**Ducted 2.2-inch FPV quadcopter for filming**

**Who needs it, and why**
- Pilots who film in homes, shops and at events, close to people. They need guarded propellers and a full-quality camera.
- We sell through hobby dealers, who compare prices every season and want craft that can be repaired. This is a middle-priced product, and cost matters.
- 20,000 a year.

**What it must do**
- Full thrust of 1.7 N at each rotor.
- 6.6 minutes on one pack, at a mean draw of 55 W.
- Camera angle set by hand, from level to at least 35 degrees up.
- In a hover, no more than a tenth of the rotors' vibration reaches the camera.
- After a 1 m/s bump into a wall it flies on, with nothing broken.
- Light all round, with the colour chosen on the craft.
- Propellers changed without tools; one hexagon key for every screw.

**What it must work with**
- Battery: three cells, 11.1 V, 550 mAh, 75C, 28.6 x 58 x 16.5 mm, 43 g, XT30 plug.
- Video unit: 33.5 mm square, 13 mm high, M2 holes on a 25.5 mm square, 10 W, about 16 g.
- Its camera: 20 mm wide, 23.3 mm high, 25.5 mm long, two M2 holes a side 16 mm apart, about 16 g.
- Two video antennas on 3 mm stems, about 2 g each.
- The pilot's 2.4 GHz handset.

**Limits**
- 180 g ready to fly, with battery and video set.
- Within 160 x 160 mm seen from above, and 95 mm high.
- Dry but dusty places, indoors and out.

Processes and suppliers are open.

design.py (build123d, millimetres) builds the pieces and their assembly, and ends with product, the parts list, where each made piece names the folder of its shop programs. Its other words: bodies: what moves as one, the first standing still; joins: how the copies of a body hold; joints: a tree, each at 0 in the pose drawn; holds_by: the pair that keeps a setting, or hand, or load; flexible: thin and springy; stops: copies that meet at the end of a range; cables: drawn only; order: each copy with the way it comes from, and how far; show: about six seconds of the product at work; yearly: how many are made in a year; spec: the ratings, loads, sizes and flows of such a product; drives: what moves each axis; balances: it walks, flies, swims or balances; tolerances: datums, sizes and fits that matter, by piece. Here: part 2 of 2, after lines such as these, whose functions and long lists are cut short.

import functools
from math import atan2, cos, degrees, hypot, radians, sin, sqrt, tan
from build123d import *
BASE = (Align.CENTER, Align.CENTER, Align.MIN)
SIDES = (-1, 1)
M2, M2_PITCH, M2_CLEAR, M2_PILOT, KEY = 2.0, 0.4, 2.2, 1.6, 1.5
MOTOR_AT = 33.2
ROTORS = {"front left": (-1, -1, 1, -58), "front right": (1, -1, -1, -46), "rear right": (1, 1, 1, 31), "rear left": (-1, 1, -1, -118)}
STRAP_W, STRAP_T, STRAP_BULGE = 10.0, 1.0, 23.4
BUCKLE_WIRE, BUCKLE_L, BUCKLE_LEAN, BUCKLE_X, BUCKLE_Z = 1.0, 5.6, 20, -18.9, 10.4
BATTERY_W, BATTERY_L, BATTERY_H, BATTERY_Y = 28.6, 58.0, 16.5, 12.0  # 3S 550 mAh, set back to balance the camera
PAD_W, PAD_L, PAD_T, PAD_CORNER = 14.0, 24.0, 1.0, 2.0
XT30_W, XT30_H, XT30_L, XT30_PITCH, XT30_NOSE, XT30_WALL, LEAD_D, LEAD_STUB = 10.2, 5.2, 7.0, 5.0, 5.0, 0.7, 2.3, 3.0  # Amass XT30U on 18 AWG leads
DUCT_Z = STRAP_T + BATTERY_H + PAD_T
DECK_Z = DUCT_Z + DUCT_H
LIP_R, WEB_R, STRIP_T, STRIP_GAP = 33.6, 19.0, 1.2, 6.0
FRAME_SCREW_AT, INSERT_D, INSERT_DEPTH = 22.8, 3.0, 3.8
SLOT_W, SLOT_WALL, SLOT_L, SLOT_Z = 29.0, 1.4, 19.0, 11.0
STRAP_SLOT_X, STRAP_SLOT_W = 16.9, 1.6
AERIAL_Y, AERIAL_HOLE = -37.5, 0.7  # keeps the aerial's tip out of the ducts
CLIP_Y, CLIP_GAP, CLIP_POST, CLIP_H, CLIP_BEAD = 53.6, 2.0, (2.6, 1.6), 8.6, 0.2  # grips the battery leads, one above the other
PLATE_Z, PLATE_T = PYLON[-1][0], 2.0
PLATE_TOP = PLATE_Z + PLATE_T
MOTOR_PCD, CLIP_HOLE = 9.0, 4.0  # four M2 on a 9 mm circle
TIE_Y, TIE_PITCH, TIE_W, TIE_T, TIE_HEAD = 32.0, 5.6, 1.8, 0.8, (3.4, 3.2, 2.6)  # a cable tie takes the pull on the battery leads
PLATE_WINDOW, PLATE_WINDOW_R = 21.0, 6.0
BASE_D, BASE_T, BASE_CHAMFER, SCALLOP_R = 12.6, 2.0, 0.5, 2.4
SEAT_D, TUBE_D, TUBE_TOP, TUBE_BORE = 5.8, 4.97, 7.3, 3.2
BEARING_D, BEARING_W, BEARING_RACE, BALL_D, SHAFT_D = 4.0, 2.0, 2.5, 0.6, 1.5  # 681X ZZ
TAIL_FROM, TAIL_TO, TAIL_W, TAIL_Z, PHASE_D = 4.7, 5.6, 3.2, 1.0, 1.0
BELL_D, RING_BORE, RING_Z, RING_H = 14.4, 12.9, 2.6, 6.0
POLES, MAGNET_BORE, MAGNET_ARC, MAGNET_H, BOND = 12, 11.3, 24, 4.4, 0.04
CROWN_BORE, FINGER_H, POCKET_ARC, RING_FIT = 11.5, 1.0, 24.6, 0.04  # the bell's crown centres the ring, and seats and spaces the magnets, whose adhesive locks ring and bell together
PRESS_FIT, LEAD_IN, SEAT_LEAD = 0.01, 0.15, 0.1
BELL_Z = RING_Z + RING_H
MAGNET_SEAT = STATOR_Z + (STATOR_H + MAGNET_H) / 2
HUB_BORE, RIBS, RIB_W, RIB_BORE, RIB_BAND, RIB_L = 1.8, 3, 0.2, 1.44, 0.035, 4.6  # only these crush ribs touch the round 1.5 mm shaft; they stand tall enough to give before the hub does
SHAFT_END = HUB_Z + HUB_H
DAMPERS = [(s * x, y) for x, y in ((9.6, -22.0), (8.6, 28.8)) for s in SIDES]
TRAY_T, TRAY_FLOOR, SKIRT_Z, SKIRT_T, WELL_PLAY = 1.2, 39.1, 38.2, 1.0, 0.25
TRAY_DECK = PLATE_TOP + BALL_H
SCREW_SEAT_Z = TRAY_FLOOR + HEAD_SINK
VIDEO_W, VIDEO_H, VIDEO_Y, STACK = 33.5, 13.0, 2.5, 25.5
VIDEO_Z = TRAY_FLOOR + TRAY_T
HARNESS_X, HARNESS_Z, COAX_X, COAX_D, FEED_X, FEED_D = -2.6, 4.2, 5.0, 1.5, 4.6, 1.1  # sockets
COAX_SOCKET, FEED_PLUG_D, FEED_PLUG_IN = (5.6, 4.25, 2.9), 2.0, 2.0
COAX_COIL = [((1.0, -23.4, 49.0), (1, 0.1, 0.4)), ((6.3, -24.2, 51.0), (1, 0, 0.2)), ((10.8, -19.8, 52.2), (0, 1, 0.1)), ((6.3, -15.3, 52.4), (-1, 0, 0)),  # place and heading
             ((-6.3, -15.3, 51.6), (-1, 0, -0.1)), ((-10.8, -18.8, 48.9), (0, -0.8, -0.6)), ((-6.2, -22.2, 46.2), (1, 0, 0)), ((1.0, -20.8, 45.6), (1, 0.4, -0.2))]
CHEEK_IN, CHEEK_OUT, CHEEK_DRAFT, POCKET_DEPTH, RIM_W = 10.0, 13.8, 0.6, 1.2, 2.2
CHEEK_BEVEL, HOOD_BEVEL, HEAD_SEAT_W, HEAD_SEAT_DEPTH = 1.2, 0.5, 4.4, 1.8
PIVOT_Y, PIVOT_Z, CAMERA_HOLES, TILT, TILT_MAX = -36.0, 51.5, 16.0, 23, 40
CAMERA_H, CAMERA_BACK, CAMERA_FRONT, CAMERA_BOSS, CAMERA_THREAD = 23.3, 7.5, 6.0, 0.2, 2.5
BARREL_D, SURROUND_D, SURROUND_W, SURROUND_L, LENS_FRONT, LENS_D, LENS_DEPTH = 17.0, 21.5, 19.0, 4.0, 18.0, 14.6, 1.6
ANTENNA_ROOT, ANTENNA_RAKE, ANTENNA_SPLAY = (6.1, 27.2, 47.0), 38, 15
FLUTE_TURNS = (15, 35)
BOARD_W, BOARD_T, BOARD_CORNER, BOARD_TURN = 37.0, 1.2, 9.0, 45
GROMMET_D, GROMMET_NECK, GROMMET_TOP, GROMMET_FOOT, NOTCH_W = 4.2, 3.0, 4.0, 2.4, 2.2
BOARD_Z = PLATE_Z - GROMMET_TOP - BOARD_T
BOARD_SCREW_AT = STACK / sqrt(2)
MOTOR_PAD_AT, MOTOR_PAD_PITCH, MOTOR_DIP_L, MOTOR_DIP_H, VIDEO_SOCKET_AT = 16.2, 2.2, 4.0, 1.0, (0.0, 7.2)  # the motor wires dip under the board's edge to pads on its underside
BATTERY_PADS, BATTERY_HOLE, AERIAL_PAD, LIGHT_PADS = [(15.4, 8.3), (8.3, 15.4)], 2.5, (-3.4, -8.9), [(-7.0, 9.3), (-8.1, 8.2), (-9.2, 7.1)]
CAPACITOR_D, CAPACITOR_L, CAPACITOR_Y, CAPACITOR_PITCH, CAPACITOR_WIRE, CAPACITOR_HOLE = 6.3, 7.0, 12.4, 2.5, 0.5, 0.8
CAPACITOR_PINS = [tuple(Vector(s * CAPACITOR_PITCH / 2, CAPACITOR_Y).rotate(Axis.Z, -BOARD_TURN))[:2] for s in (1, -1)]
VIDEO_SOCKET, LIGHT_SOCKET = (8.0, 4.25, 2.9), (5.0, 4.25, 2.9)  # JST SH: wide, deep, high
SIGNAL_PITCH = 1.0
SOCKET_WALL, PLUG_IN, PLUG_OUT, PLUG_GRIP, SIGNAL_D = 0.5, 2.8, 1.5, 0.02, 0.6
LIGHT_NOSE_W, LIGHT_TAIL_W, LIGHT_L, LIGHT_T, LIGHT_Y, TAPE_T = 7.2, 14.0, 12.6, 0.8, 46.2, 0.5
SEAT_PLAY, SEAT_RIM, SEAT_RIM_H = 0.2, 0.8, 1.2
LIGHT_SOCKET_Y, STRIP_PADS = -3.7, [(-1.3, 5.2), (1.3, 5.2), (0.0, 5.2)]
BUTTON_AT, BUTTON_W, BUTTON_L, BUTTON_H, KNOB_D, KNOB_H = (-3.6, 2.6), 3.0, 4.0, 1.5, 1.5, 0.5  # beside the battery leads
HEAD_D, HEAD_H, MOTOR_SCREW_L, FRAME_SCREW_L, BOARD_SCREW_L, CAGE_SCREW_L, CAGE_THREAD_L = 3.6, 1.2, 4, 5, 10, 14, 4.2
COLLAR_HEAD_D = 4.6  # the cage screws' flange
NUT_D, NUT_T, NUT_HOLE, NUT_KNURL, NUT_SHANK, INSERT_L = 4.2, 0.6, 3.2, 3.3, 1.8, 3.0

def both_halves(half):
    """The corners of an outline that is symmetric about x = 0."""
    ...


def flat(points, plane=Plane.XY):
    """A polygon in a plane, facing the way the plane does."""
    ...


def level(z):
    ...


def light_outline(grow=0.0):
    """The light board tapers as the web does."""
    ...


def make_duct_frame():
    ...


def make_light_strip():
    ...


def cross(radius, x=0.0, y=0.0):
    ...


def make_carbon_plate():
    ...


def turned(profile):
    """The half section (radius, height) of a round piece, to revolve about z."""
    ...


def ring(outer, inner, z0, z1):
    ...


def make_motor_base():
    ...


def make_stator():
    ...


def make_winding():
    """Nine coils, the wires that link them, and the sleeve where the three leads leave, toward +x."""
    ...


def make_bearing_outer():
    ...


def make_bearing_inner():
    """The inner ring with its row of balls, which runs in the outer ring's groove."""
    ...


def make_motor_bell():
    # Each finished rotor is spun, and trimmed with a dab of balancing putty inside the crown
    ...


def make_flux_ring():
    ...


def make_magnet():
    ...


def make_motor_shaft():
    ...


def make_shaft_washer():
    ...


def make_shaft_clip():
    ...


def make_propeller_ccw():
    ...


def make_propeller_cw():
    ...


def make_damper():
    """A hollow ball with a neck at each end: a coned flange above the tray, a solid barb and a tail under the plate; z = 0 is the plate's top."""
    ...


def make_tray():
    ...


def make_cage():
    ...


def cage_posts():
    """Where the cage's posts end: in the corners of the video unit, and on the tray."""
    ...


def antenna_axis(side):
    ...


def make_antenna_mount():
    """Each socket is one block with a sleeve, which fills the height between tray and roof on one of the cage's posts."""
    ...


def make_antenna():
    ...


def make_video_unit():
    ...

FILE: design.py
def make_camera():
    """The origin is the pivot; the lens looks along -y."""
    axis = Plane.XZ.shift_origin((0, 0, -CAMERA_HOLES / 2))
    with BuildPart() as camera:
        with BuildSketch(axis.offset(-CAMERA_BACK)):
            RectangleRounded(2 * (CHEEK_IN - CAMERA_BOSS), CAMERA_H, 1.2)
        extrude(amount=CAMERA_BACK + CAMERA_FRONT)
        chamfer([e for group in (0, -1) for e in camera.edges().group_by(Axis.Y)[group]], 0.8)
        with BuildSketch(axis.offset(CAMERA_FRONT)):
            Circle(BARREL_D / 2)
        extrude(amount=LENS_FRONT - SURROUND_L - CAMERA_FRONT)
        with BuildSketch(axis.offset(LENS_FRONT - SURROUND_L)) as surround:
            Circle(SURROUND_D / 2)
            Rectangle(SURROUND_W, SURROUND_D + 1, mode=Mode.INTERSECT)
            fillet(surround.vertices(), 3)
        extrude(amount=SURROUND_L)
        chamfer(camera.edges().group_by(Axis.Y)[0], 0.6)
        with Locations(axis.offset(LENS_FRONT - LENS_DEPTH)):
            Cone(LENS_D / 2, LENS_D / 2 + 0.6, LENS_DEPTH, align=BASE, mode=Mode.SUBTRACT)
        with Locations(*[Plane((s * CHEEK_IN, 0, z), z_dir=(-s, 0, 0)) for s in SIDES for z in (0, -CAMERA_HOLES)]):
            Cylinder(M2, 1, align=BASE)
            Cylinder(M2 / 2, CAMERA_THREAD, align=BASE, mode=Mode.SUBTRACT)
    return camera.part


def make_lens():
    with BuildPart() as lens:
        with BuildSketch(level(-CAMERA_HOLES / 2)):
            with BuildLine():
                seat = LENS_DEPTH - LENS_FRONT
                Polyline((0, seat - LENS_DEPTH + 0.2), (0, seat), (LENS_D / 2, seat), (LENS_D / 2, seat - 0.3))
                TangentArc((0, seat - LENS_DEPTH + 0.2), (LENS_D / 2, seat - 0.3), tangent=(1, 0))
            make_face()
        revolve(axis=Axis((0, 0, -CAMERA_HOLES / 2), (0, 1, 0)))
    return lens.part


def board_outline():
    with BuildSketch() as outline:
        Rectangle(BOARD_W, BOARD_W)
        chamfer(outline.vertices(), BOARD_CORNER)
        with PolarLocations(BOARD_SCREW_AT, 4, 45):
            Circle(GROMMET_NECK / 2, mode=Mode.SUBTRACT)
            Rectangle(GROMMET_D, NOTCH_W, align=(Align.MIN, Align.CENTER), mode=Mode.SUBTRACT)
    return outline.sketch


def make_flight_board():
    with BuildPart() as board:
        extrude(board_outline(), BOARD_T)
        for places, size in ((CAPACITOR_PINS, CAPACITOR_HOLE), (BATTERY_PADS, BATTERY_HOLE)):
            with Locations(*[(x, y, BOARD_T) for x, y in places]):
                Hole(size / 2)
    return board.part


def make_light_board():
    with BuildPart() as board:
        extrude(light_outline(), LIGHT_T)
    return board.part


def make_board_tape():
    with BuildPart() as tape:
        extrude(light_outline(-SEAT_PLAY), TAPE_T)
    return tape.part


def make_colour_button():
    with BuildPart() as button:
        Box(BUTTON_W, BUTTON_L, BUTTON_H, align=BASE)
        Cylinder(KNOB_D / 2, BUTTON_H + KNOB_H, align=BASE)
    return button.part


def make_grommet():
    """z = 0 is the board's underside."""
    outer, neck = GROMMET_D / 2, GROMMET_NECK / 2
    with BuildPart() as grommet:
        revolve(turned([(M2 / 2, -GROMMET_FOOT), (outer, -GROMMET_FOOT), (outer, 0), (neck, 0), (neck, BOARD_T), (outer, BOARD_T),
                        (outer, BOARD_T + GROMMET_TOP), (M2 / 2, BOARD_T + GROMMET_TOP)]), Axis.Z)
    return grommet.part


def make_socket(size):
    """Stands on z = 0 with its mouth toward -y."""
    wide, deep, high = size
    with BuildPart() as socket:
        Box(wide, deep, high, align=BASE)
        with Locations((0, (PLUG_IN - deep) / 2, high / 2)):
            Box(wide - 2 * SOCKET_WALL, PLUG_IN, high - 2 * SOCKET_WALL, mode=Mode.SUBTRACT)
    return socket.part


def make_plug(size):
    """Lies as it does in its socket."""
    wide, deep, high = size
    with BuildPart() as plug:
        with Locations((0, (PLUG_IN - deep - PLUG_OUT) / 2, high / 2)):
            Box(wide - 2 * SOCKET_WALL + PLUG_GRIP, PLUG_IN + PLUG_OUT, high - 2 * SOCKET_WALL)
        chamfer(plug.edges().group_by(Axis.Y)[-1], 0.3)
    return plug.part


def make_antenna_plug():
    """A snap-on coaxial plug; z = 0 is the socket's mouth."""
    with BuildPart() as plug:
        with Locations((0, 0, -FEED_PLUG_IN)):
            Cylinder(FEED_PLUG_D / 2, FEED_PLUG_IN + PLUG_OUT, align=BASE)
        chamfer(plug.edges().filter_by(GeomType.CIRCLE), 0.3)
    return plug.part


def make_cable_tie():
    """Drawn tight round the battery leads, the light wires and the plate between two holes, with its head on top; z = 0 is the plate's underside."""
    bundle = LEAD_D + SIGNAL_D
    with BuildPart() as tie:
        with BuildSketch(Plane.XZ) as band:
            with Locations((0, (PLATE_T - bundle) / 2)):
                Rectangle(TIE_PITCH + TIE_T, PLATE_T + bundle + 2 * TIE_T)
                fillet(band.vertices().group_by(Axis.Y)[0], LEAD_D / 2 + TIE_T)
                fillet(band.vertices().group_by(Axis.Y)[-1], TIE_T + 0.2)
            offset(amount=-TIE_T, mode=Mode.SUBTRACT)
        extrude(amount=TIE_W / 2, both=True)
        with Locations((0, 0, PLATE_T)):
            Box(*TIE_HEAD, align=BASE)
    return tie.part


def make_capacitor():
    """Sits on the board's underside, z = 0, with its two leads straight through the board and soldered on top."""
    with BuildPart() as capacitor:
        Cylinder(CAPACITOR_D / 2, CAPACITOR_L, align=(Align.CENTER, Align.CENTER, Align.MAX))
        fillet(capacitor.edges().filter_by(GeomType.CIRCLE), 0.4)
        with GridLocations(CAPACITOR_PITCH, 0, 2, 1):
            Cylinder(CAPACITOR_WIRE / 2, BOARD_T + CAPACITOR_WIRE, align=BASE)
            with Locations((0, 0, BOARD_T)):
                Cone(CAPACITOR_HOLE * 0.8, CAPACITOR_WIRE / 2, CAPACITOR_WIRE * 0.8, align=BASE)
    return capacitor.part


def make_battery():
    """The pack with its short lead and XT30 socket, which points to +y."""
    with BuildPart() as battery:
        Box(BATTERY_W, BATTERY_L, BATTERY_H)
        fillet(battery.edges(), 1.5)
        with BuildSketch(Plane.XZ.offset(-BATTERY_L / 2)):
            with GridLocations(XT30_PITCH, 0, 2, 1):
                Circle(LEAD_D / 2)
        extrude(amount=-LEAD_STUB)
        extrude(xt30(0, BATTERY_L / 2 + LEAD_STUB), -XT30_L)
        extrude(xt30(XT30_WALL, BATTERY_L / 2 + LEAD_STUB + XT30_L), -XT30_NOSE)
    return battery.part


def xt30(inset, y):
    """The keyed section of an XT30 plug."""
    w, h = XT30_W / 2 - inset, XT30_H / 2 - inset
    return flat([(-w, -h), (w - 1, -h), (w, 1 - h), (w, h - 1), (w - 1, h), (-w, h)], Plane.XZ.offset(-y))


def make_battery_plug():
    with BuildPart() as plug:
        extrude(xt30(0, 0), -XT30_L - 1)
        extrude(xt30(XT30_WALL + PLUG_GRIP / 2, 0), -XT30_NOSE, mode=Mode.SUBTRACT)
    return plug.part


def make_battery_pad():
    with BuildPart() as pad:
        with BuildSketch():
            RectangleRounded(PAD_W, PAD_L, PAD_CORNER)
        extrude(amount=PAD_T)
    return pad.part


def make_strap():
    """A loop over the deck and under the battery, with its tail turned back through the buckle."""
    inside = STRAP_SLOT_X - STRAP_T / 2
    with BuildPart() as strap:
        with BuildSketch(Plane.XZ):
            with BuildSketch(mode=Mode.PRIVATE) as loop:
                add(flat(both_halves([(BATTERY_W / 2, STRAP_T), (BATTERY_W / 2, 3.5), (inside, SLOT_Z - 1), (inside, DECK_Z)])))
            offset(loop.sketch, STRAP_T)
            with BuildSketch(mode=Mode.PRIVATE) as tail:
                add(flat([(-BATTERY_W / 2 + 1, 0), (-STRAP_BULGE, 1.5), (-STRAP_BULGE, 8.5), (-inside, BUCKLE_Z + 1.4)]))
                fillet(tail.vertices().sort_by(Axis.X)[:2], 4)
                offset(amount=-STRAP_T, mode=Mode.SUBTRACT)
            add(tail.sketch)
            add(loop.sketch, mode=Mode.SUBTRACT)
        extrude(amount=STRAP_W / 2, both=True)
    return strap.part


def make_buckle():
    with BuildPart() as buckle:
        with BuildSketch(Plane.YZ):
            RectangleRounded(STRAP_W + 0.4 + 2 * BUCKLE_WIRE, BUCKLE_L + BUCKLE_WIRE, 1.6)
            RectangleRounded(STRAP_W + 0.4, BUCKLE_L - BUCKLE_WIRE, 0.6, mode=Mode.SUBTRACT)
        extrude(amount=BUCKLE_WIRE / 2, both=True)
        fillet(buckle.edges().filter_by(lambda e: abs(e.center().X) > 0.1), 0.4 * BUCKLE_WIRE)
    return buckle.part


def make_screw(length, flange=None):
    """An M2 button head screw with a 1.5 mm hexagon socket."""
    with BuildPart() as screw:
        with BuildSketch(Plane.XZ):
            with BuildLine():
                crown = (HEAD_D / 4 + 0.1, HEAD_H)
                Polyline(crown, (0, HEAD_H), (0, -length), (M2 / 2 - 0.25, -length), (M2 / 2, 0.25 - length), (M2 / 2, 0), (HEAD_D / 2, 0), (HEAD_D / 2, 0.25))
                RadiusArc(crown, (HEAD_D / 2, 0.25), 1.6)
            make_face()
        revolve(axis=Axis.Z)
        if flange:
            Cylinder(flange / 2, 0.3, align=BASE)
        with BuildSketch(level(HEAD_H)):
            RegularPolygon(KEY / 2, 6, major_radius=False)
        extrude(amount=-0.9, mode=Mode.SUBTRACT)
    return screw.part


def make_board_nut():
    """A press nut: its flange lies on the plate, and its knurled shank bites into the hole."""
    with BuildPart() as nut:
        revolve(turned([(M2 / 2, -NUT_SHANK), (NUT_HOLE / 2 - LEAD_IN, -NUT_SHANK), (NUT_KNURL / 2, 0.3 - NUT_SHANK), (NUT_KNURL / 2, 0), (NUT_D / 2, 0), (NUT_D / 2, NUT_T), (M2 / 2, NUT_T)]), Axis.Z)
    return nut.part


def make_frame_nut():
    with BuildPart() as nut:
        revolve(ring(INSERT_D, M2, -INSERT_L, 0), Axis.Z)
    return nut.part


# Places. A motor hangs base up, with its leads (+x of the winding) toward the middle of the craft.
UNDER = Rot(180, 0, 0)
MOTORS = [Pos(x * MOTOR_AT, y * MOTOR_AT, PLATE_Z) * Rot(0, 0, degrees(atan2(-y, -x))) * UNDER for x, y, *_ in ROTORS.values()]
SHAFTS = [Pos(x * MOTOR_AT, y * MOTOR_AT, PLATE_Z) * Rot(0, 0, angle) * UNDER for x, y, _, angle in ROTORS.values()]
PROPELLERS = {hand: [Pos(x * MOTOR_AT, y * MOTOR_AT, PLATE_Z - SHAFT_END) * Rot(0, 0, angle) for x, y, h, angle in ROTORS.values() if h == hand] for hand in SIDES}
BEARINGS = [motor * Pos(0, 0, z) for motor in MOTORS for z in (0, TUBE_TOP - BEARING_W)]
CAMERA = Pos(0, PIVOT_Y, PIVOT_Z) * Rot(-TILT, 0, 0)
CAMERA_SCREWS = [CAMERA * Pos(s * (CHEEK_OUT - HEAD_SEAT_DEPTH), 0, z) * Rot(0, s * 90, 0) for z in (0, -CAMERA_HOLES) for s in SIDES]
CAGE_SCREWS = [Pos(x, y, SCREW_SEAT_Z) * UNDER for x, y, _ in cage_posts()]
ANTENNAS = [Pos(antenna_axis(s).position) * Rot(ANTENNA_RAKE - 90, s * ANTENNA_SPLAY, turn - 90) for s, turn in zip(SIDES, FLUTE_TURNS)]
VIDEO = Pos(0, VIDEO_Y, VIDEO_Z)
BOARD = Pos(0, 0, BOARD_Z) * Rot(0, 0, BOARD_TURN)
MOTOR_PADS = [BOARD * Rot(0, 0, 90 * k) * Pos(0, -MOTOR_PAD_AT, 0) for k in range(-1, 3)]
VIDEO_PLACE = BOARD * Pos(*VIDEO_SOCKET_AT, BOARD_T + VIDEO_SOCKET[1] / 2) * Rot(-90, 0, 0) * Pos(0, 0, -VIDEO_SOCKET[2] / 2)
HARNESS_PLACE, COAX_PLACE = (VIDEO * Pos(x, (deep - VIDEO_W) / 2, HARNESS_Z - high / 2) for x, (_, deep, high) in ((HARNESS_X, VIDEO_SOCKET), (COAX_X, COAX_SOCKET)))
FEED_PLUGS = [VIDEO * Pos(s * FEED_X, VIDEO_W / 2, HARNESS_Z) * Rot(-90, 0, 0) for s in SIDES]
BATTERY = Pos(0, BATTERY_Y, STRAP_T + BATTERY_H / 2)
BATTERY_PLUG = BATTERY * Pos(0, BATTERY_L / 2 + LEAD_STUB + XT30_L, 0)
LIGHT_BOARD = Pos(0, LIGHT_Y, DECK_Z + TAPE_T)
LIGHT_PLACE = LIGHT_BOARD * Pos(0, LIGHT_SOCKET_Y, LIGHT_T)


def node(at, way, place=Location(), body="airframe"):
    """A point of a cable and its direction there, given in the coordinates of place."""
    start, ahead = (place * Pos(Vector(at) + step) for step in (Vector(), Vector(way).normalized()))
    return [body, [round(v, 2) for v in start.position], [round(v, 3) for v in ahead.position - start.position]]


def plug_end(size, across, place, way=1):
    """Where a wire enters (1) or leaves (-1) a plug."""
    return node((across, -size[1] / 2 - PLUG_OUT, size[2] / 2), (0, way, 0), place)


def cable(d, colour, *through):
    return {"d": d, "finish": f"{colour} rubber", "through": list(through)}


def cables():
    runs = []
    # Three phases a motor, under its arm and then under the board's edge
    for motor, pads, (x, y, *_) in zip(MOTORS, MOTOR_PADS, ROTORS.values()):
        for k in (-1, 0, 1):
            runs.append(cable(PHASE_D, "black", node((TAIL_TO, k * (PHASE_D + 0.05), TAIL_Z), (1, 0, 0), motor), node((15, k * (PHASE_D + 0.05) - x * y * 0.6, PHASE_D / 2 + 0.1), (1, 0, 0), motor),
                              node((k * MOTOR_PAD_PITCH, -MOTOR_DIP_L, -MOTOR_DIP_H), (0, 1, 0), pads), node((k * MOTOR_PAD_PITCH, 0, -PHASE_D / 2), (0, 1, 0.25), pads)))
    # Battery leads: each side of the rear pylon, clear of the blades' circles; then through the tie and the clip, and back to the plug
    for (u, v), s, colour in zip(BATTERY_PADS, (1, -1), ("red", "black")):
        tied, clipped = PLATE_Z - LEAD_D / 2, DECK_Z + CLIP_H - 2.7 - LEAD_D * (s > 0)
        runs.append(cable(LEAD_D, colour, node((u, v, BOARD_T + LEAD_D / 2), (1 + s * 0.2, 1 - s * 0.2, 0), BOARD), node((s * 5.1, 22.6, tied - 1), (-s * 0.25, 1, 0.15)),
                          node((s * LEAD_D / 2, TIE_Y, tied), (-s * 0.08, 1, 0)), node((0, CLIP_Y, clipped), (0, 1, -0.1)),
                          node((s * XT30_PITCH / 2, 67.5 - s, 18.5), (0, 0, -1)), node((s * XT30_PITCH / 2, XT30_L + 1, 0), (0, -1, 0), BATTERY_PLUG)))
    # Video harness: a slack dip in the plate's window, forward under the tray, and a service loop in the tray's notch
    for k, colour in enumerate(("red", "black", "white", "grey", "brown", "yellow")):
        across = (k - 2.5) * SIGNAL_PITCH
        start, x, low = plug_end(VIDEO_SOCKET, across, VIDEO_PLACE, -1), HARNESS_X + across, (PLATE_TOP + TRAY_FLOOR) / 2
        runs.append(cable(SIGNAL_D, colour, start, node((start[1][0] + 0.5, start[1][1] - 2.2, TRAY_FLOOR), (0.3, -1, 0)), node((x, across / 2 - 3.5, PLATE_Z), (0, -1, 0)),
                          node((x, -PLATE_WINDOW / 2, low), (0, -1, 0.1)), node((x, -19.5, low + 0.2), (0, -1, 0.2)), node((x, -23.5, TRAY_DECK + 0.4), (0, 0, 1)),
                          node((x, -20.5, VIDEO_Z + HARNESS_Z), (0, 1, 0)), plug_end(VIDEO_SOCKET, across, HARNESS_PLACE)))
    # Light board: fed from under the flight board, past the pylon and through the tie; and on to the strip through the foot of the clip
    for k, colour in enumerate(("red", "black", "yellow")):
        across, z = (k - 1) * SIGNAL_D, BOARD_Z - 2 - k * SIGNAL_D
        runs.append(cable(SIGNAL_D, colour, node((*LIGHT_PADS[k], -SIGNAL_D / 2), (1, -1, -0.7), BOARD), node((-4.5 + across, 5, z), (-0.1, 1, 0)), node((-5.7, 21, z + 1), (0, 1, 0.2)),
                          node((across, TIE_Y, PLATE_Z - LEAD_D - SIGNAL_D / 2), (0.2, 1, 0)), plug_end(LIGHT_SOCKET, (k - 1) * SIGNAL_PITCH, LIGHT_PLACE)))
    for k, colour in enumerate(("red", "yellow", "black")):
        across = (k - 1) * SIGNAL_D
        pad = node((*sorted(STRIP_PADS)[k], LIGHT_T + SIGNAL_D / 2), (-across, 1, 0), LIGHT_BOARD)
        runs.append(cable(SIGNAL_D, colour, pad, node((across, CLIP_Y + 1, pad[1][2]), (0, 1, 0)), node((across - 2.2, 57.5, DECK_Z - 0.4 + across), (-0.5, -0.2, -1)),
                          node((STRIP_GAP / 2, 54.6, DUCT_Z + 1.2 * (k + 1)), (1, -0.1, 0))))
    # Camera bundle: 70 mm, coiled under the roof, so that it is plugged in with the camera still in front of the cage
    runs.append(cable(COAX_D, "black", node((-COAX_X, CAMERA_BACK, 0), (0, 1, 0), CAMERA, "camera"), *[node(*turn) for turn in COAX_COIL], plug_end(COAX_SOCKET, 0, COAX_PLACE)))
    # The two antenna feeds, and the receiver's quarter-wave aerial, whose free end is tucked into the deck
    runs += [cable(FEED_D, "grey", node((0, 0, 0), DOWN, antenna), node((0, 0, PLUG_OUT), DOWN, plug)) for antenna, plug in zip(ANTENNAS, FEED_PLUGS)]
    runs.append(cable(SIGNAL_D, "black", node((*AERIAL_PAD, BOARD_T + SIGNAL_D / 2), (-1, -1, 0.5), BOARD), node((5.5, -21, BOARD_Z + 2), (0, -1, -0.3)),
                      node((0.6, AERIAL_Y + 3, DECK_Z + 2.6), (-0.3, -1, -0.1)), node((0, AERIAL_Y, DECK_Z), DOWN), node((0, AERIAL_Y, DECK_Z - 2.5), DOWN)))
    return runs


def copies(piece, first, last=None):
    return [f"{piece}-{n}" for n in range(first, (last or first) + 1)]


def rotor_copies(n):
    """What turns with motor n."""
    return [f"Motor bell-{n}", f"Flux ring-{n}", f"Motor shaft-{n}", f"Shaft washer-{n}", f"Shaft clip-{n}", propeller_of(n),
            *copies("Bearing inner ring", 2 * n - 1, 2 * n), *magnets_of(n)]


def magnets_of(n):
    return copies("Magnet", POLES * (n - 1) + 1, POLES * n)


def propeller_of(n):
    return f"Propeller {'CCW' if n % 2 else 'CW'}-{(n + 1) // 2}"


def motor_joins(n):
    return [[f"Stator-{n}", f"Motor base-{n}", "glue"], [f"Flux ring-{n}", f"Motor bell-{n}", "press"], [f"Motor shaft-{n}", f"Motor bell-{n}", "press"],
            [propeller_of(n), f"Motor shaft-{n}", "press"], [f"Shaft clip-{n}", f"Motor shaft-{n}", "snap"],            *[[magnet, f"{seat}-{n}", "glue"] for magnet in magnets_of(n) for seat in ("Flux ring", "Motor bell")],
            *[[race, f"Motor base-{n}", "press"] for race in copies("Bearing outer ring", 2 * n - 1, 2 * n)]]


def put(names, way=None, travel=20, **more):
    step = {"put": [names] if isinstance(names, str) else names, **more}
    return {**step, "from": [round(v, 4) for v in way], "travel": travel} if way else step


def facing(place, way):
    return tuple(node((0, 0, 0), way, place)[2])


def motor_steps(n):
    bearing = lambda k: [f"Bearing outer ring-{k}", f"Bearing inner ring-{k}"]
    rotor = [put(f"Motor bell-{n}"), put(f"Motor shaft-{n}", DOWN), put(f"Flux ring-{n}", UP), put(magnets_of(n), UP)]
    return [{"group": f"motor {n}", "steps": [put(f"Motor base-{n}"), put(bearing(2 * n - 1), UP), put(bearing(2 * n), DOWN), put([f"Stator-{n}", f"Winding-{n}"], DOWN),
                                              {"group": f"rotor {n}", "steps": rotor}, put(f"@rotor {n}", DOWN), put(f"Shaft washer-{n}", UP),
                                              put(f"Shaft clip-{n}", facing(MOTORS[n - 1], (1, 0, 0)), 10)]}, put(f"@motor {n}", DOWN)]


def screw(name, length, finish, thread=None, pitch=M2_PITCH):
    return {"bought": name, "finish": finish, "material": "steel",
            "threads": [{"male": True, "d": M2, "pitch": pitch, "from": [0, 0, (thread or length) - length], "to": [0, 0, -length]}]}


def tapped(start, end):
    return {"male": False, "d": M2, "pitch": M2_PITCH, "from": list(start), "to": list(end)}


UP, DOWN, FOUR = (0, 0, 1), (0, 0, -1), range(1, 5)

if __name__ == "__main__":
    base, stator, winding, bell, flux_ring, magnet = make_motor_base(), make_stator(), make_winding(), make_motor_bell(), make_flux_ring(), make_magnet()
    shaft, washer, clip, outer, inner = make_motor_shaft(), make_shaft_washer(), make_shaft_clip(), make_bearing_outer(), make_bearing_inner()
    short_screw, frame_screw, board_screw = (make_screw(n) for n in (MOTOR_SCREW_L, FRAME_SCREW_L, BOARD_SCREW_L))
    cage_screw = make_screw(CAGE_SCREW_L, COLLAR_HEAD_D)
    damper, grommet, board_nut, frame_nut, antenna, propeller_cw = make_damper(), make_grommet(), make_board_nut(), make_frame_nut(), make_antenna(), make_propeller_cw()
    video_plug, antenna_plug = make_plug(VIDEO_SOCKET), make_antenna_plug()
    assembly = Compound(children=[
        Location() * make_duct_frame(),  # Duct frame-1
        Location() * make_light_strip(),  # Light strip-1
        *[Pos(x, y, PLATE_Z) * frame_nut for x, y in cross(FRAME_SCREW_AT)],  # Frame nut
        Pos(0, 0, PLATE_Z) * make_carbon_plate(),  # Carbon plate-1
        *[Pos(x, y, PLATE_TOP) * frame_screw for x, y in cross(FRAME_SCREW_AT)],  # Frame screw
        *[motor * Rot(0, 0, 45) * base for motor in MOTORS],  # Motor base
        *[motor * stator for motor in MOTORS],  # Stator
        *[motor * winding for motor in MOTORS],  # Winding
        *[place * outer for place in BEARINGS],  # Bearing outer ring
        *[place * inner for place in BEARINGS],  # Bearing inner ring
        *[motor * bell for motor in MOTORS],  # Motor bell
        *[motor * flux_ring for motor in MOTORS],  # Flux ring
        *[motor * Rot(0, 0, k * 360 / POLES) * magnet for motor in MOTORS for k in range(POLES)],  # Magnet
        *[place * shaft for place in SHAFTS],  # Motor shaft
        *[motor * washer for motor in MOTORS],  # Shaft washer
        *[motor * clip for motor in MOTORS],  # Shaft clip
        *[Pos(*p, PLATE_TOP) * short_screw for x, y, *_ in ROTORS.values() for p in cross(MOTOR_PCD / 2, x * MOTOR_AT, y * MOTOR_AT)],  # Motor screw
        *[place * make_propeller_ccw() for place in PROPELLERS[1]],  # Propeller CCW
        *[place * propeller_cw for place in PROPELLERS[-1]],  # Propeller CW
        BOARD * make_flight_board(),  # Flight board-1
        *[Pos(x, y, BOARD_Z) * grommet for x, y in cross(BOARD_SCREW_AT)],  # Grommet
        *[Pos(x, y, BOARD_Z - GROMMET_FOOT) * UNDER * board_screw for x, y in cross(BOARD_SCREW_AT)],  # Board screw
        *[Pos(x, y, PLATE_TOP) * board_nut for x, y in cross(BOARD_SCREW_AT)],  # Board nut
        VIDEO_PLACE * make_socket(VIDEO_SOCKET),  # Video socket-1
        *[place * video_plug for place in (VIDEO_PLACE, HARNESS_PLACE)],  # Video plug
        LIGHT_PLACE * make_socket(LIGHT_SOCKET),  # Light socket-1
        LIGHT_PLACE * make_plug(LIGHT_SOCKET),  # Light plug-1
        Pos(0, CAPACITOR_Y, BOARD_Z) * make_capacitor(),  # Capacitor-1
        Pos(0, TIE_Y, PLATE_Z) * make_cable_tie(),  # Cable tie-1
        Pos(0, LIGHT_Y, DECK_Z) * make_board_tape(),  # Board tape-1
        LIGHT_BOARD * make_light_board(),  # Light board-1
        LIGHT_BOARD * Pos(*BUTTON_AT, LIGHT_T) * make_colour_button(),  # Colour button-1

        *[Pos(x, y, PLATE_TOP) * damper for x, y in DAMPERS],  # Damper
        Location() * make_tray(),  # Tray-1
        VIDEO * make_video_unit(),  # Video unit-1
        Location() * make_cage(),  # Cage-1
        *[place * cage_screw for place in CAGE_SCREWS],  # Cage screw
        Location() * make_antenna_mount(),  # Antenna mount-1
        *[place * antenna for place in ANTENNAS],  # Antenna
        *[place * antenna_plug for place in FEED_PLUGS],  # Antenna plug
        CAMERA * make_camera(),  # Camera-1
        CAMERA * make_lens(),  # Lens-1
        COAX_PLACE * make_plug(COAX_SOCKET),  # Camera plug-1
        *[place * short_screw for place in CAMERA_SCREWS],  # Camera screw
        Pos(0, 0, DUCT_Z - PAD_T) * make_battery_pad(),  # Battery pad-1
        BATTERY * make_battery(),  # Battery-1
        BATTERY_PLUG * make_battery_plug(),  # Battery plug-1
        Location() * make_strap(),  # Strap-1
        Pos(BUCKLE_X, 0, BUCKLE_Z) * Rot(0, BUCKLE_LEAN, 0) * make_buckle(),  # Buckle-1
    ])

STATOR = "wound stator 1104, 9 teeth, 7200 rpm/V, 11.1 V 11 A"
BEARING = "ball bearing 681X ZZ, 1.5 x 4 x 2"
CAMERA_UNIT = "camera of the O4 Air Unit Pro, 1/1.3 inch, with gyro"
STRAP = "hook-and-loop battery strap 10 x 160 with steel buckle"

product = {
    "name": "Ducted 2.2-inch FPV quadcopter",
    "yearly": 20000,
    "pieces": {
        "Duct frame": {"folder": "duct_frame", "material": "PA6", "finish": "#141414 plastic"},
        "Carbon plate": {"folder": "carbon_plate", "material": "phenolic laminate", "finish": "#1e1e20 plastic"},
        "Cage": {"folder": "cage", "material": "PA6", "finish": "#1c1c1c plastic"},
        "Tray": {"folder": "tray", "material": "PA6", "finish": "#1c1c1c plastic"},
        "Antenna mount": {"folder": "antenna_mount", "material": "TPU", "finish": "black rubber"},
        "Damper": {"folder": "damper", "material": "silicone", "finish": "black rubber"},
        "Propeller CCW": {"folder": "propeller_ccw", "material": "PC", "finish": "#b9b6b2 plastic"},  # both hands are translucent
        "Propeller CW": {"folder": "propeller_cw", "material": "PC", "finish": "#b9b6b2 plastic"},
        "Motor base": {"folder": "motor_base", "material": "aluminium 7075-T6", "finish": "black anodised aluminium",
                       "threads": [tapped((x, y, 0), (x, y, BASE_T)) for x, y in cross(MOTOR_PCD / 2)]},
        "Motor bell": {"folder": "motor_bell", "material": "aluminium 7075-T6", "finish": "black anodised aluminium"},
        "Flux ring": {"folder": "flux_ring", "material": "free-cutting steel 11SMnPb30", "finish": "blackened steel"},
        "Motor shaft": {"folder": "motor_shaft", "material": "stainless steel 420", "finish": "stainless steel"},
        "Flight board": {"folder": "flight_board", "material": "FR4", "finish": "black plastic"},
        "Light board": {"folder": "light_board", "material": "FR4", "finish": "black plastic"},
        "Battery pad": {"folder": "battery_pad", "material": "rubber EPDM", "finish": "black rubber"},
        "Board tape": {"bought": "double-sided foam tape, 0.5 mm", "material": "foam", "finish": "dark grey rubber"},
        "Stator": {"bought": STATOR, "material": "steel", "finish": "steel", "grams": 1.2},
        "Winding": {"bought": STATOR, "material": "copper", "finish": "copper", "grams": 0.7},
        "Magnet": {"bought": "arc magnet N52SH, 12.86 x 11.3 x 4.4, 24 degrees", "material": "steel", "finish": "nickel", "grams": 0.07},
        "Bearing outer ring": {"bought": BEARING, "material": "steel", "finish": "steel", "grams": 0.09},
        "Bearing inner ring": {"bought": BEARING, "material": "steel", "finish": "steel", "grams": 0.04},
        "Shaft washer": {"bought": "brass shim washer 1.5 x 2.4 x 0.2", "material": "brass", "finish": "brass"},
        "Shaft clip": {"bought": "E-clip DIN 6799 1.2, for a 1.5 mm shaft", "material": "spring steel", "finish": "blackened steel", "flexible": True},
        "Motor screw": screw("button head socket screw M2x4, stainless, with nylon thread-lock patch", MOTOR_SCREW_L, "chrome"),
        "Camera screw": screw("button head socket screw M2x4, stainless, with nylon thread-lock patch", MOTOR_SCREW_L, "chrome"),
        "Frame screw": screw("button head socket screw M2x5, black, with nylon thread-lock patch", FRAME_SCREW_L, "blackened steel"),
        "Board screw": screw("button head socket screw M2x10, stainless, with nylon thread-lock patch", BOARD_SCREW_L, "chrome"),
        "Cage screw": screw("partly threaded flanged button head screw M2x14, thread-forming, black", CAGE_SCREW_L, "blackened steel", CAGE_THREAD_L, -M2_PITCH),
        "Frame nut": {"bought": "INSERT M2x3"},
        "Board nut": {"bought": "knurled press nut M2 for 2 mm laminate", "material": "steel", "finish": "blackened steel", "threads": [tapped((0, 0, -NUT_SHANK), (0, 0, NUT_T))]},
        "Grommet": {"bought": "silicone board grommet M2", "material": "silicone", "finish": "black rubber"},
        "Video socket": {"bought": "JST SH socket, 6 pins, 1.0 mm", "material": "PA6", "finish": "white plastic"},
        "Video plug": {"bought": "JST SH plug, 6 pins, 1.0 mm, keyed", "material": "PA6", "finish": "white plastic"},
        "Light socket": {"bought": "JST SH socket, 3 pins, 1.0 mm", "material": "PA6", "finish": "white plastic"},
        "Light plug": {"bought": "JST SH plug, 3 pins, 1.0 mm, keyed", "material": "PA6", "finish": "white plastic"},
        "Colour button": {"bought": "tactile switch 3 x 4 x 2 mm, surface mount", "material": "PA6", "finish": "black plastic"},
        "Camera plug": {"bought": "micro-coaxial plug on the camera's lead, keyed", "material": "PA6", "finish": "black plastic"},
        "Antenna plug": {"bought": "snap-on coaxial plug on the antenna's lead", "material": "brass", "finish": "brass", "grams": 0.05},
        "Capacitor": {"bought": "radial polymer capacitor 220 uF 16 V, 6.3 x 7, sleeved", "material": "aluminium", "finish": "aluminium", "grams": 0.5},
        "Cable tie": {"bought": "nylon cable tie 1.8 x 60", "material": "PA6", "finish": "black plastic", "flexible": True},
        "Light strip": {"bought": "RGB COB light strip 5 V 2 W, 500 mm, self-adhesive", "material": "silicone", "finish": "#e6e2de rubber", "grams": 3.2},  # a flexible circuit in silicone
        "Video unit": {"bought": "video transmitter O4 Air Unit Pro, 7.4 to 26.4 V 10 W", "material": "aluminium", "finish": "#2c2c2e paint", "grams": 15.6},
        "Camera": {"bought": CAMERA_UNIT, "material": "aluminium", "finish": "#1a1a1a paint", "grams": 16.0,
                   "threads": [tapped((s * CHEEK_IN, 0, z), (s * (CHEEK_IN - CAMERA_THREAD), 0, z)) for s in SIDES for z in (0, -CAMERA_HOLES)]},
        "Lens": {"bought": CAMERA_UNIT, "material": "glass", "finish": "#040406 paint", "grams": 0.4},
        "Antenna": {"bought": "antenna 5.8 GHz on a coaxial stem", "material": "PC", "finish": "#1a1a1a plastic", "grams": 2.1},  # copper inside a plastic cap and jacket
        "Battery": {"bought": "lithium polymer battery 3S 11.1 V 550 mAh 75C with XT30 socket", "material": "PP", "finish": "#202022 plastic", "grams": 43},
        "Battery plug": {"bought": "XT30 plug, 30 A", "material": "PA6", "finish": "black plastic", "grams": 0.9},
        "Strap": {"bought": STRAP, "material": "fabric", "finish": "black fabric", "grams": 1.0},
        "Buckle": {"bought": STRAP, "material": "steel", "finish": "chrome", "grams": 0.2},
    },
    "bodies": {"airframe": ["Carbon plate-1"], **{f"{name} rotor": rotor_copies(n) for n, name in zip(FOUR, ROTORS)},
               "camera": ["Camera-1", "Lens-1", *copies("Camera screw", 1, 4)]},
    "joins": [*[join for n in FOUR for join in motor_joins(n)], *[[nut, "Carbon plate-1", "press"] for nut in copies("Board nut", 1, 4)],
              *[[nut, "Duct frame-1", "press"] for nut in copies("Frame nut", 1, 4)],  # set in hot
              ["Light strip-1", "Duct frame-1", "glue"], ["Battery pad-1", "Duct frame-1", "glue"], ["Board tape-1", "Duct frame-1", "glue"], ["Light board-1", "Board tape-1", "glue"],
              ["Video socket-1", "Flight board-1", "solder"], ["Capacitor-1", "Flight board-1", "solder"], ["Light socket-1", "Light board-1", "solder"], ["Colour button-1", "Light board-1", "solder"],
              # These plugs and the battery's hold by their contacts' springs and pull out by hand
              ["Video plug-1", "Video socket-1", "press"], ["Video plug-2", "Video unit-1", "press"], ["Light plug-1", "Light socket-1", "press"],
              *[[plug, "Video unit-1", "press"] for plug in ("Camera plug-1", *copies("Antenna plug", 1, 2))],
              ["Antenna-1", "Antenna mount-1", "press"], ["Antenna-2", "Antenna mount-1", "press"], ["Battery plug-1", "Battery-1", "press"],
              *[[damper, sheet, "snap"] for damper in copies("Damper", 1, 4) for sheet in ("Tray-1", "Carbon plate-1")], ["Cable tie-1", "Carbon plate-1", "tie"],
              ["Strap-1", "Duct frame-1", "tie"], ["Strap-1", "Battery-1", "tie"]],  # drawn tight and closed by hook and loop
    # The ring's fit on the crown, and the circle inside the propellers' ribs
    "tolerances": {"Flux ring": {"features": [{"at": [RING_BORE / 2, 0, (MAGNET_SEAT + BELL_Z) / 2], "size": "H7"}]},
                   "Motor bell": {"features": [{"at": [(RING_BORE + RING_FIT) / 2, 0, (MAGNET_SEAT + BELL_Z) / 2], "size": "h7"}]},
                   **{f"Propeller {hand}": {"features": [{"at": [0, 0, RIB_L / 2], "d": RIB_BORE, "size": [-RIB_BAND, RIB_BAND]}]} for hand in ("CCW", "CW")}},
    "joints": [*[{"name": name, "type": "hinge", "on": "airframe", "moves": f"{name} rotor", "at": [x * MOTOR_AT, y * MOTOR_AT, PLATE_Z - TUBE_TOP / 2], "axis": [0, 0, hand]}
                 for name, (x, y, hand, _) in ROTORS.items()],
               {"name": "camera tilt", "type": "hinge", "on": "airframe", "moves": "camera", "at": [0, PIVOT_Y, PIVOT_Z], "axis": [-1, 0, 0], "range": [-TILT, TILT_MAX - TILT],
                "holds_by": ["Camera screw-1", "Cage-1"]}],
    "stops": [{"joint": "camera tilt", "at": end, "between": ["Camera screw-3", "Cage-1"]} for end in (-TILT, TILT_MAX - TILT)],
    # 1.33 mN m/A: 6 A for good and 10.5 A at full throttle, some 50,000 rpm under load; a propeller takes 10.6 mN m for its 1.7 N
    "drives": [{"joint": name, "by": [f"Stator-{n}", f"Flux ring-{n}"], "rated": 0.008, "peak": 0.014, "speed": 300000, "brake": False} for n, name in zip(FOUR, ROTORS)],
    "balances": True,
    # Rails: battery 11.1 V, 5 A mean and capped at 30 A, by the XT30 lead to the flight board; from its converters 9 V 2 A (video, 1.1 A) and 5 V 3 A in bursts (lights, 0.4 A); 3.3 V for the logic.
    # Each motor: its own bridge and controller on the flight board, by three soldered phase wires; speed is read from the back-EMF, and braking is electrical.
    # The bridges' transistors bear 60 A at 3.2 milliohm: 10.5 A at full throttle, 32 A with a jammed propeller, until the controller cuts the bridge.
    # Video unit: 9 V, serial port and control link by the six-wire harness; the camera hangs on it by the coaxial bundle, the antennas by their feeds.
    # Light strip: 5 V and data from the light board, which three wires feed; its own controller reads the colour button. Gyro, barometer, shunt and receiver are on the flight board.
    # Stop: the transmitter's disarm switch or the loss of its signal shuts the bridges; pulling the XT30 plug isolates the craft.
    # the processor reads the shunt and the pack's voltage, and warns the pilot to land.
    "cables": cables(),
    "order": [
        put("Carbon plate-1"), put(copies("Board nut", 1, 4), UP), *[step for n in FOUR for step in motor_steps(n)], put(copies("Motor screw", 1, 16), UP),
        {"group": "electronics", "steps": [put("Flight board-1"), put("Video socket-1", UP), put("Capacitor-1", DOWN),
                                           *[put(f"Grommet-{n}", (x, y, 0), 8) for n, (x, y) in zip(FOUR, cross(1))]]},
        put("@electronics", DOWN, 30), put(copies("Board screw", 1, 4), DOWN),
        put("Video plug-1", UP, 10),  # the motor wires are now soldered to the board from below
        {"group": "ducts", "steps": [put("Duct frame-1"), put(copies("Frame nut", 1, 4), UP), put("Light strip-1", in_place="wound"), put("Battery pad-1", DOWN),
                                     put(["Strap-1", "Buckle-1"], in_place="threaded"),
                                     put("Board tape-1", UP), {"group": "lights", "steps": [put("Light board-1"), put(["Light socket-1", "Colour button-1"], UP)]}, put("@lights", UP)]},
        put("@ducts", DOWN, 30), put(copies("Frame screw", 1, 4), UP), put("Light plug-1", path=[[0, -PLUG_IN - 0.5, 0], [0, 0, 20]]), put("Cable tie-1", in_place="tied"),
        # The head is built with no lead to the airframe; the antennas' plugs go in as their mount slides up to the video unit
        {"group": "head", "steps": [put("Tray-1"), put("Video unit-1", UP),
                                    {"group": "antennas", "steps": [put("Antenna mount-1"), *[put(f"Antenna-{n}", facing(place, UP), 15) for n, place in zip(FOUR, ANTENNAS)]]},
                                    put(copies("Antenna plug", 1, 2), (0, 1, 0), 3), put("@antennas", (0, 1, 0), 15),
                                    put(copies("Damper", 1, 4), DOWN, 10), put("Cage-1", UP, 40), put(copies("Cage screw", 1, 8), DOWN)]},
        # The dampers' tails find the plate's holes, and are pulled from below; then harness and camera are plugged in through the empty hood
        put("@head", UP, 40), put(["Video plug-2", "Camera plug-1"], (0, -1, 0), 4),
        put(["Camera-1", "Lens-1"], (0, -1, 0), 32), put(["Camera screw-1", "Camera screw-3"], (-1, 0, 0), 6), put(["Camera screw-2", "Camera screw-4"], (1, 0, 0), 6),
        put([propeller_of(n) for n in FOUR], DOWN), put("Battery-1", (0, 1, 0), 50), put("Battery plug-1", (0, 1, 0), 10),
    ],
    "show": [{"move": {"camera tilt": -TILT}, "seconds": 0.8}, {"move": {"camera tilt": TILT_MAX - TILT}, "seconds": 1.0}, {"light": True, "move": {"camera tilt": 0}, "seconds": 0.6},
             {"move": {name: 720 for name in ROTORS}, "seconds": 1.2},
             {"move": {name: 2160 + 360 * hand for name, (_, _, hand, _) in ROTORS.items()}, "seconds": 1.2, "steady": True},
             {"move": {name: 3960 for name in ROTORS}, "seconds": 1.4, "steady": True}],
    "spec": {"size": [2 * (MOTOR_AT + LIP_R), None, None], "grams": 151, "volts": 11.1, "watts": 55, "run_hours": 0.11,
             # Each rotor's full thrust and torque
             "loads": [*[{"on": f"Motor base-{n}", "newtons": 1.7, "way": list(UP), "at": [x * MOTOR_AT, y * MOTOR_AT, PLATE_Z]} for n, (x, y, *_) in zip(FOUR, ROTORS.values())],
                       *[{"joint": name, "newton_metres": 0.014} for name in ROTORS]]},
}
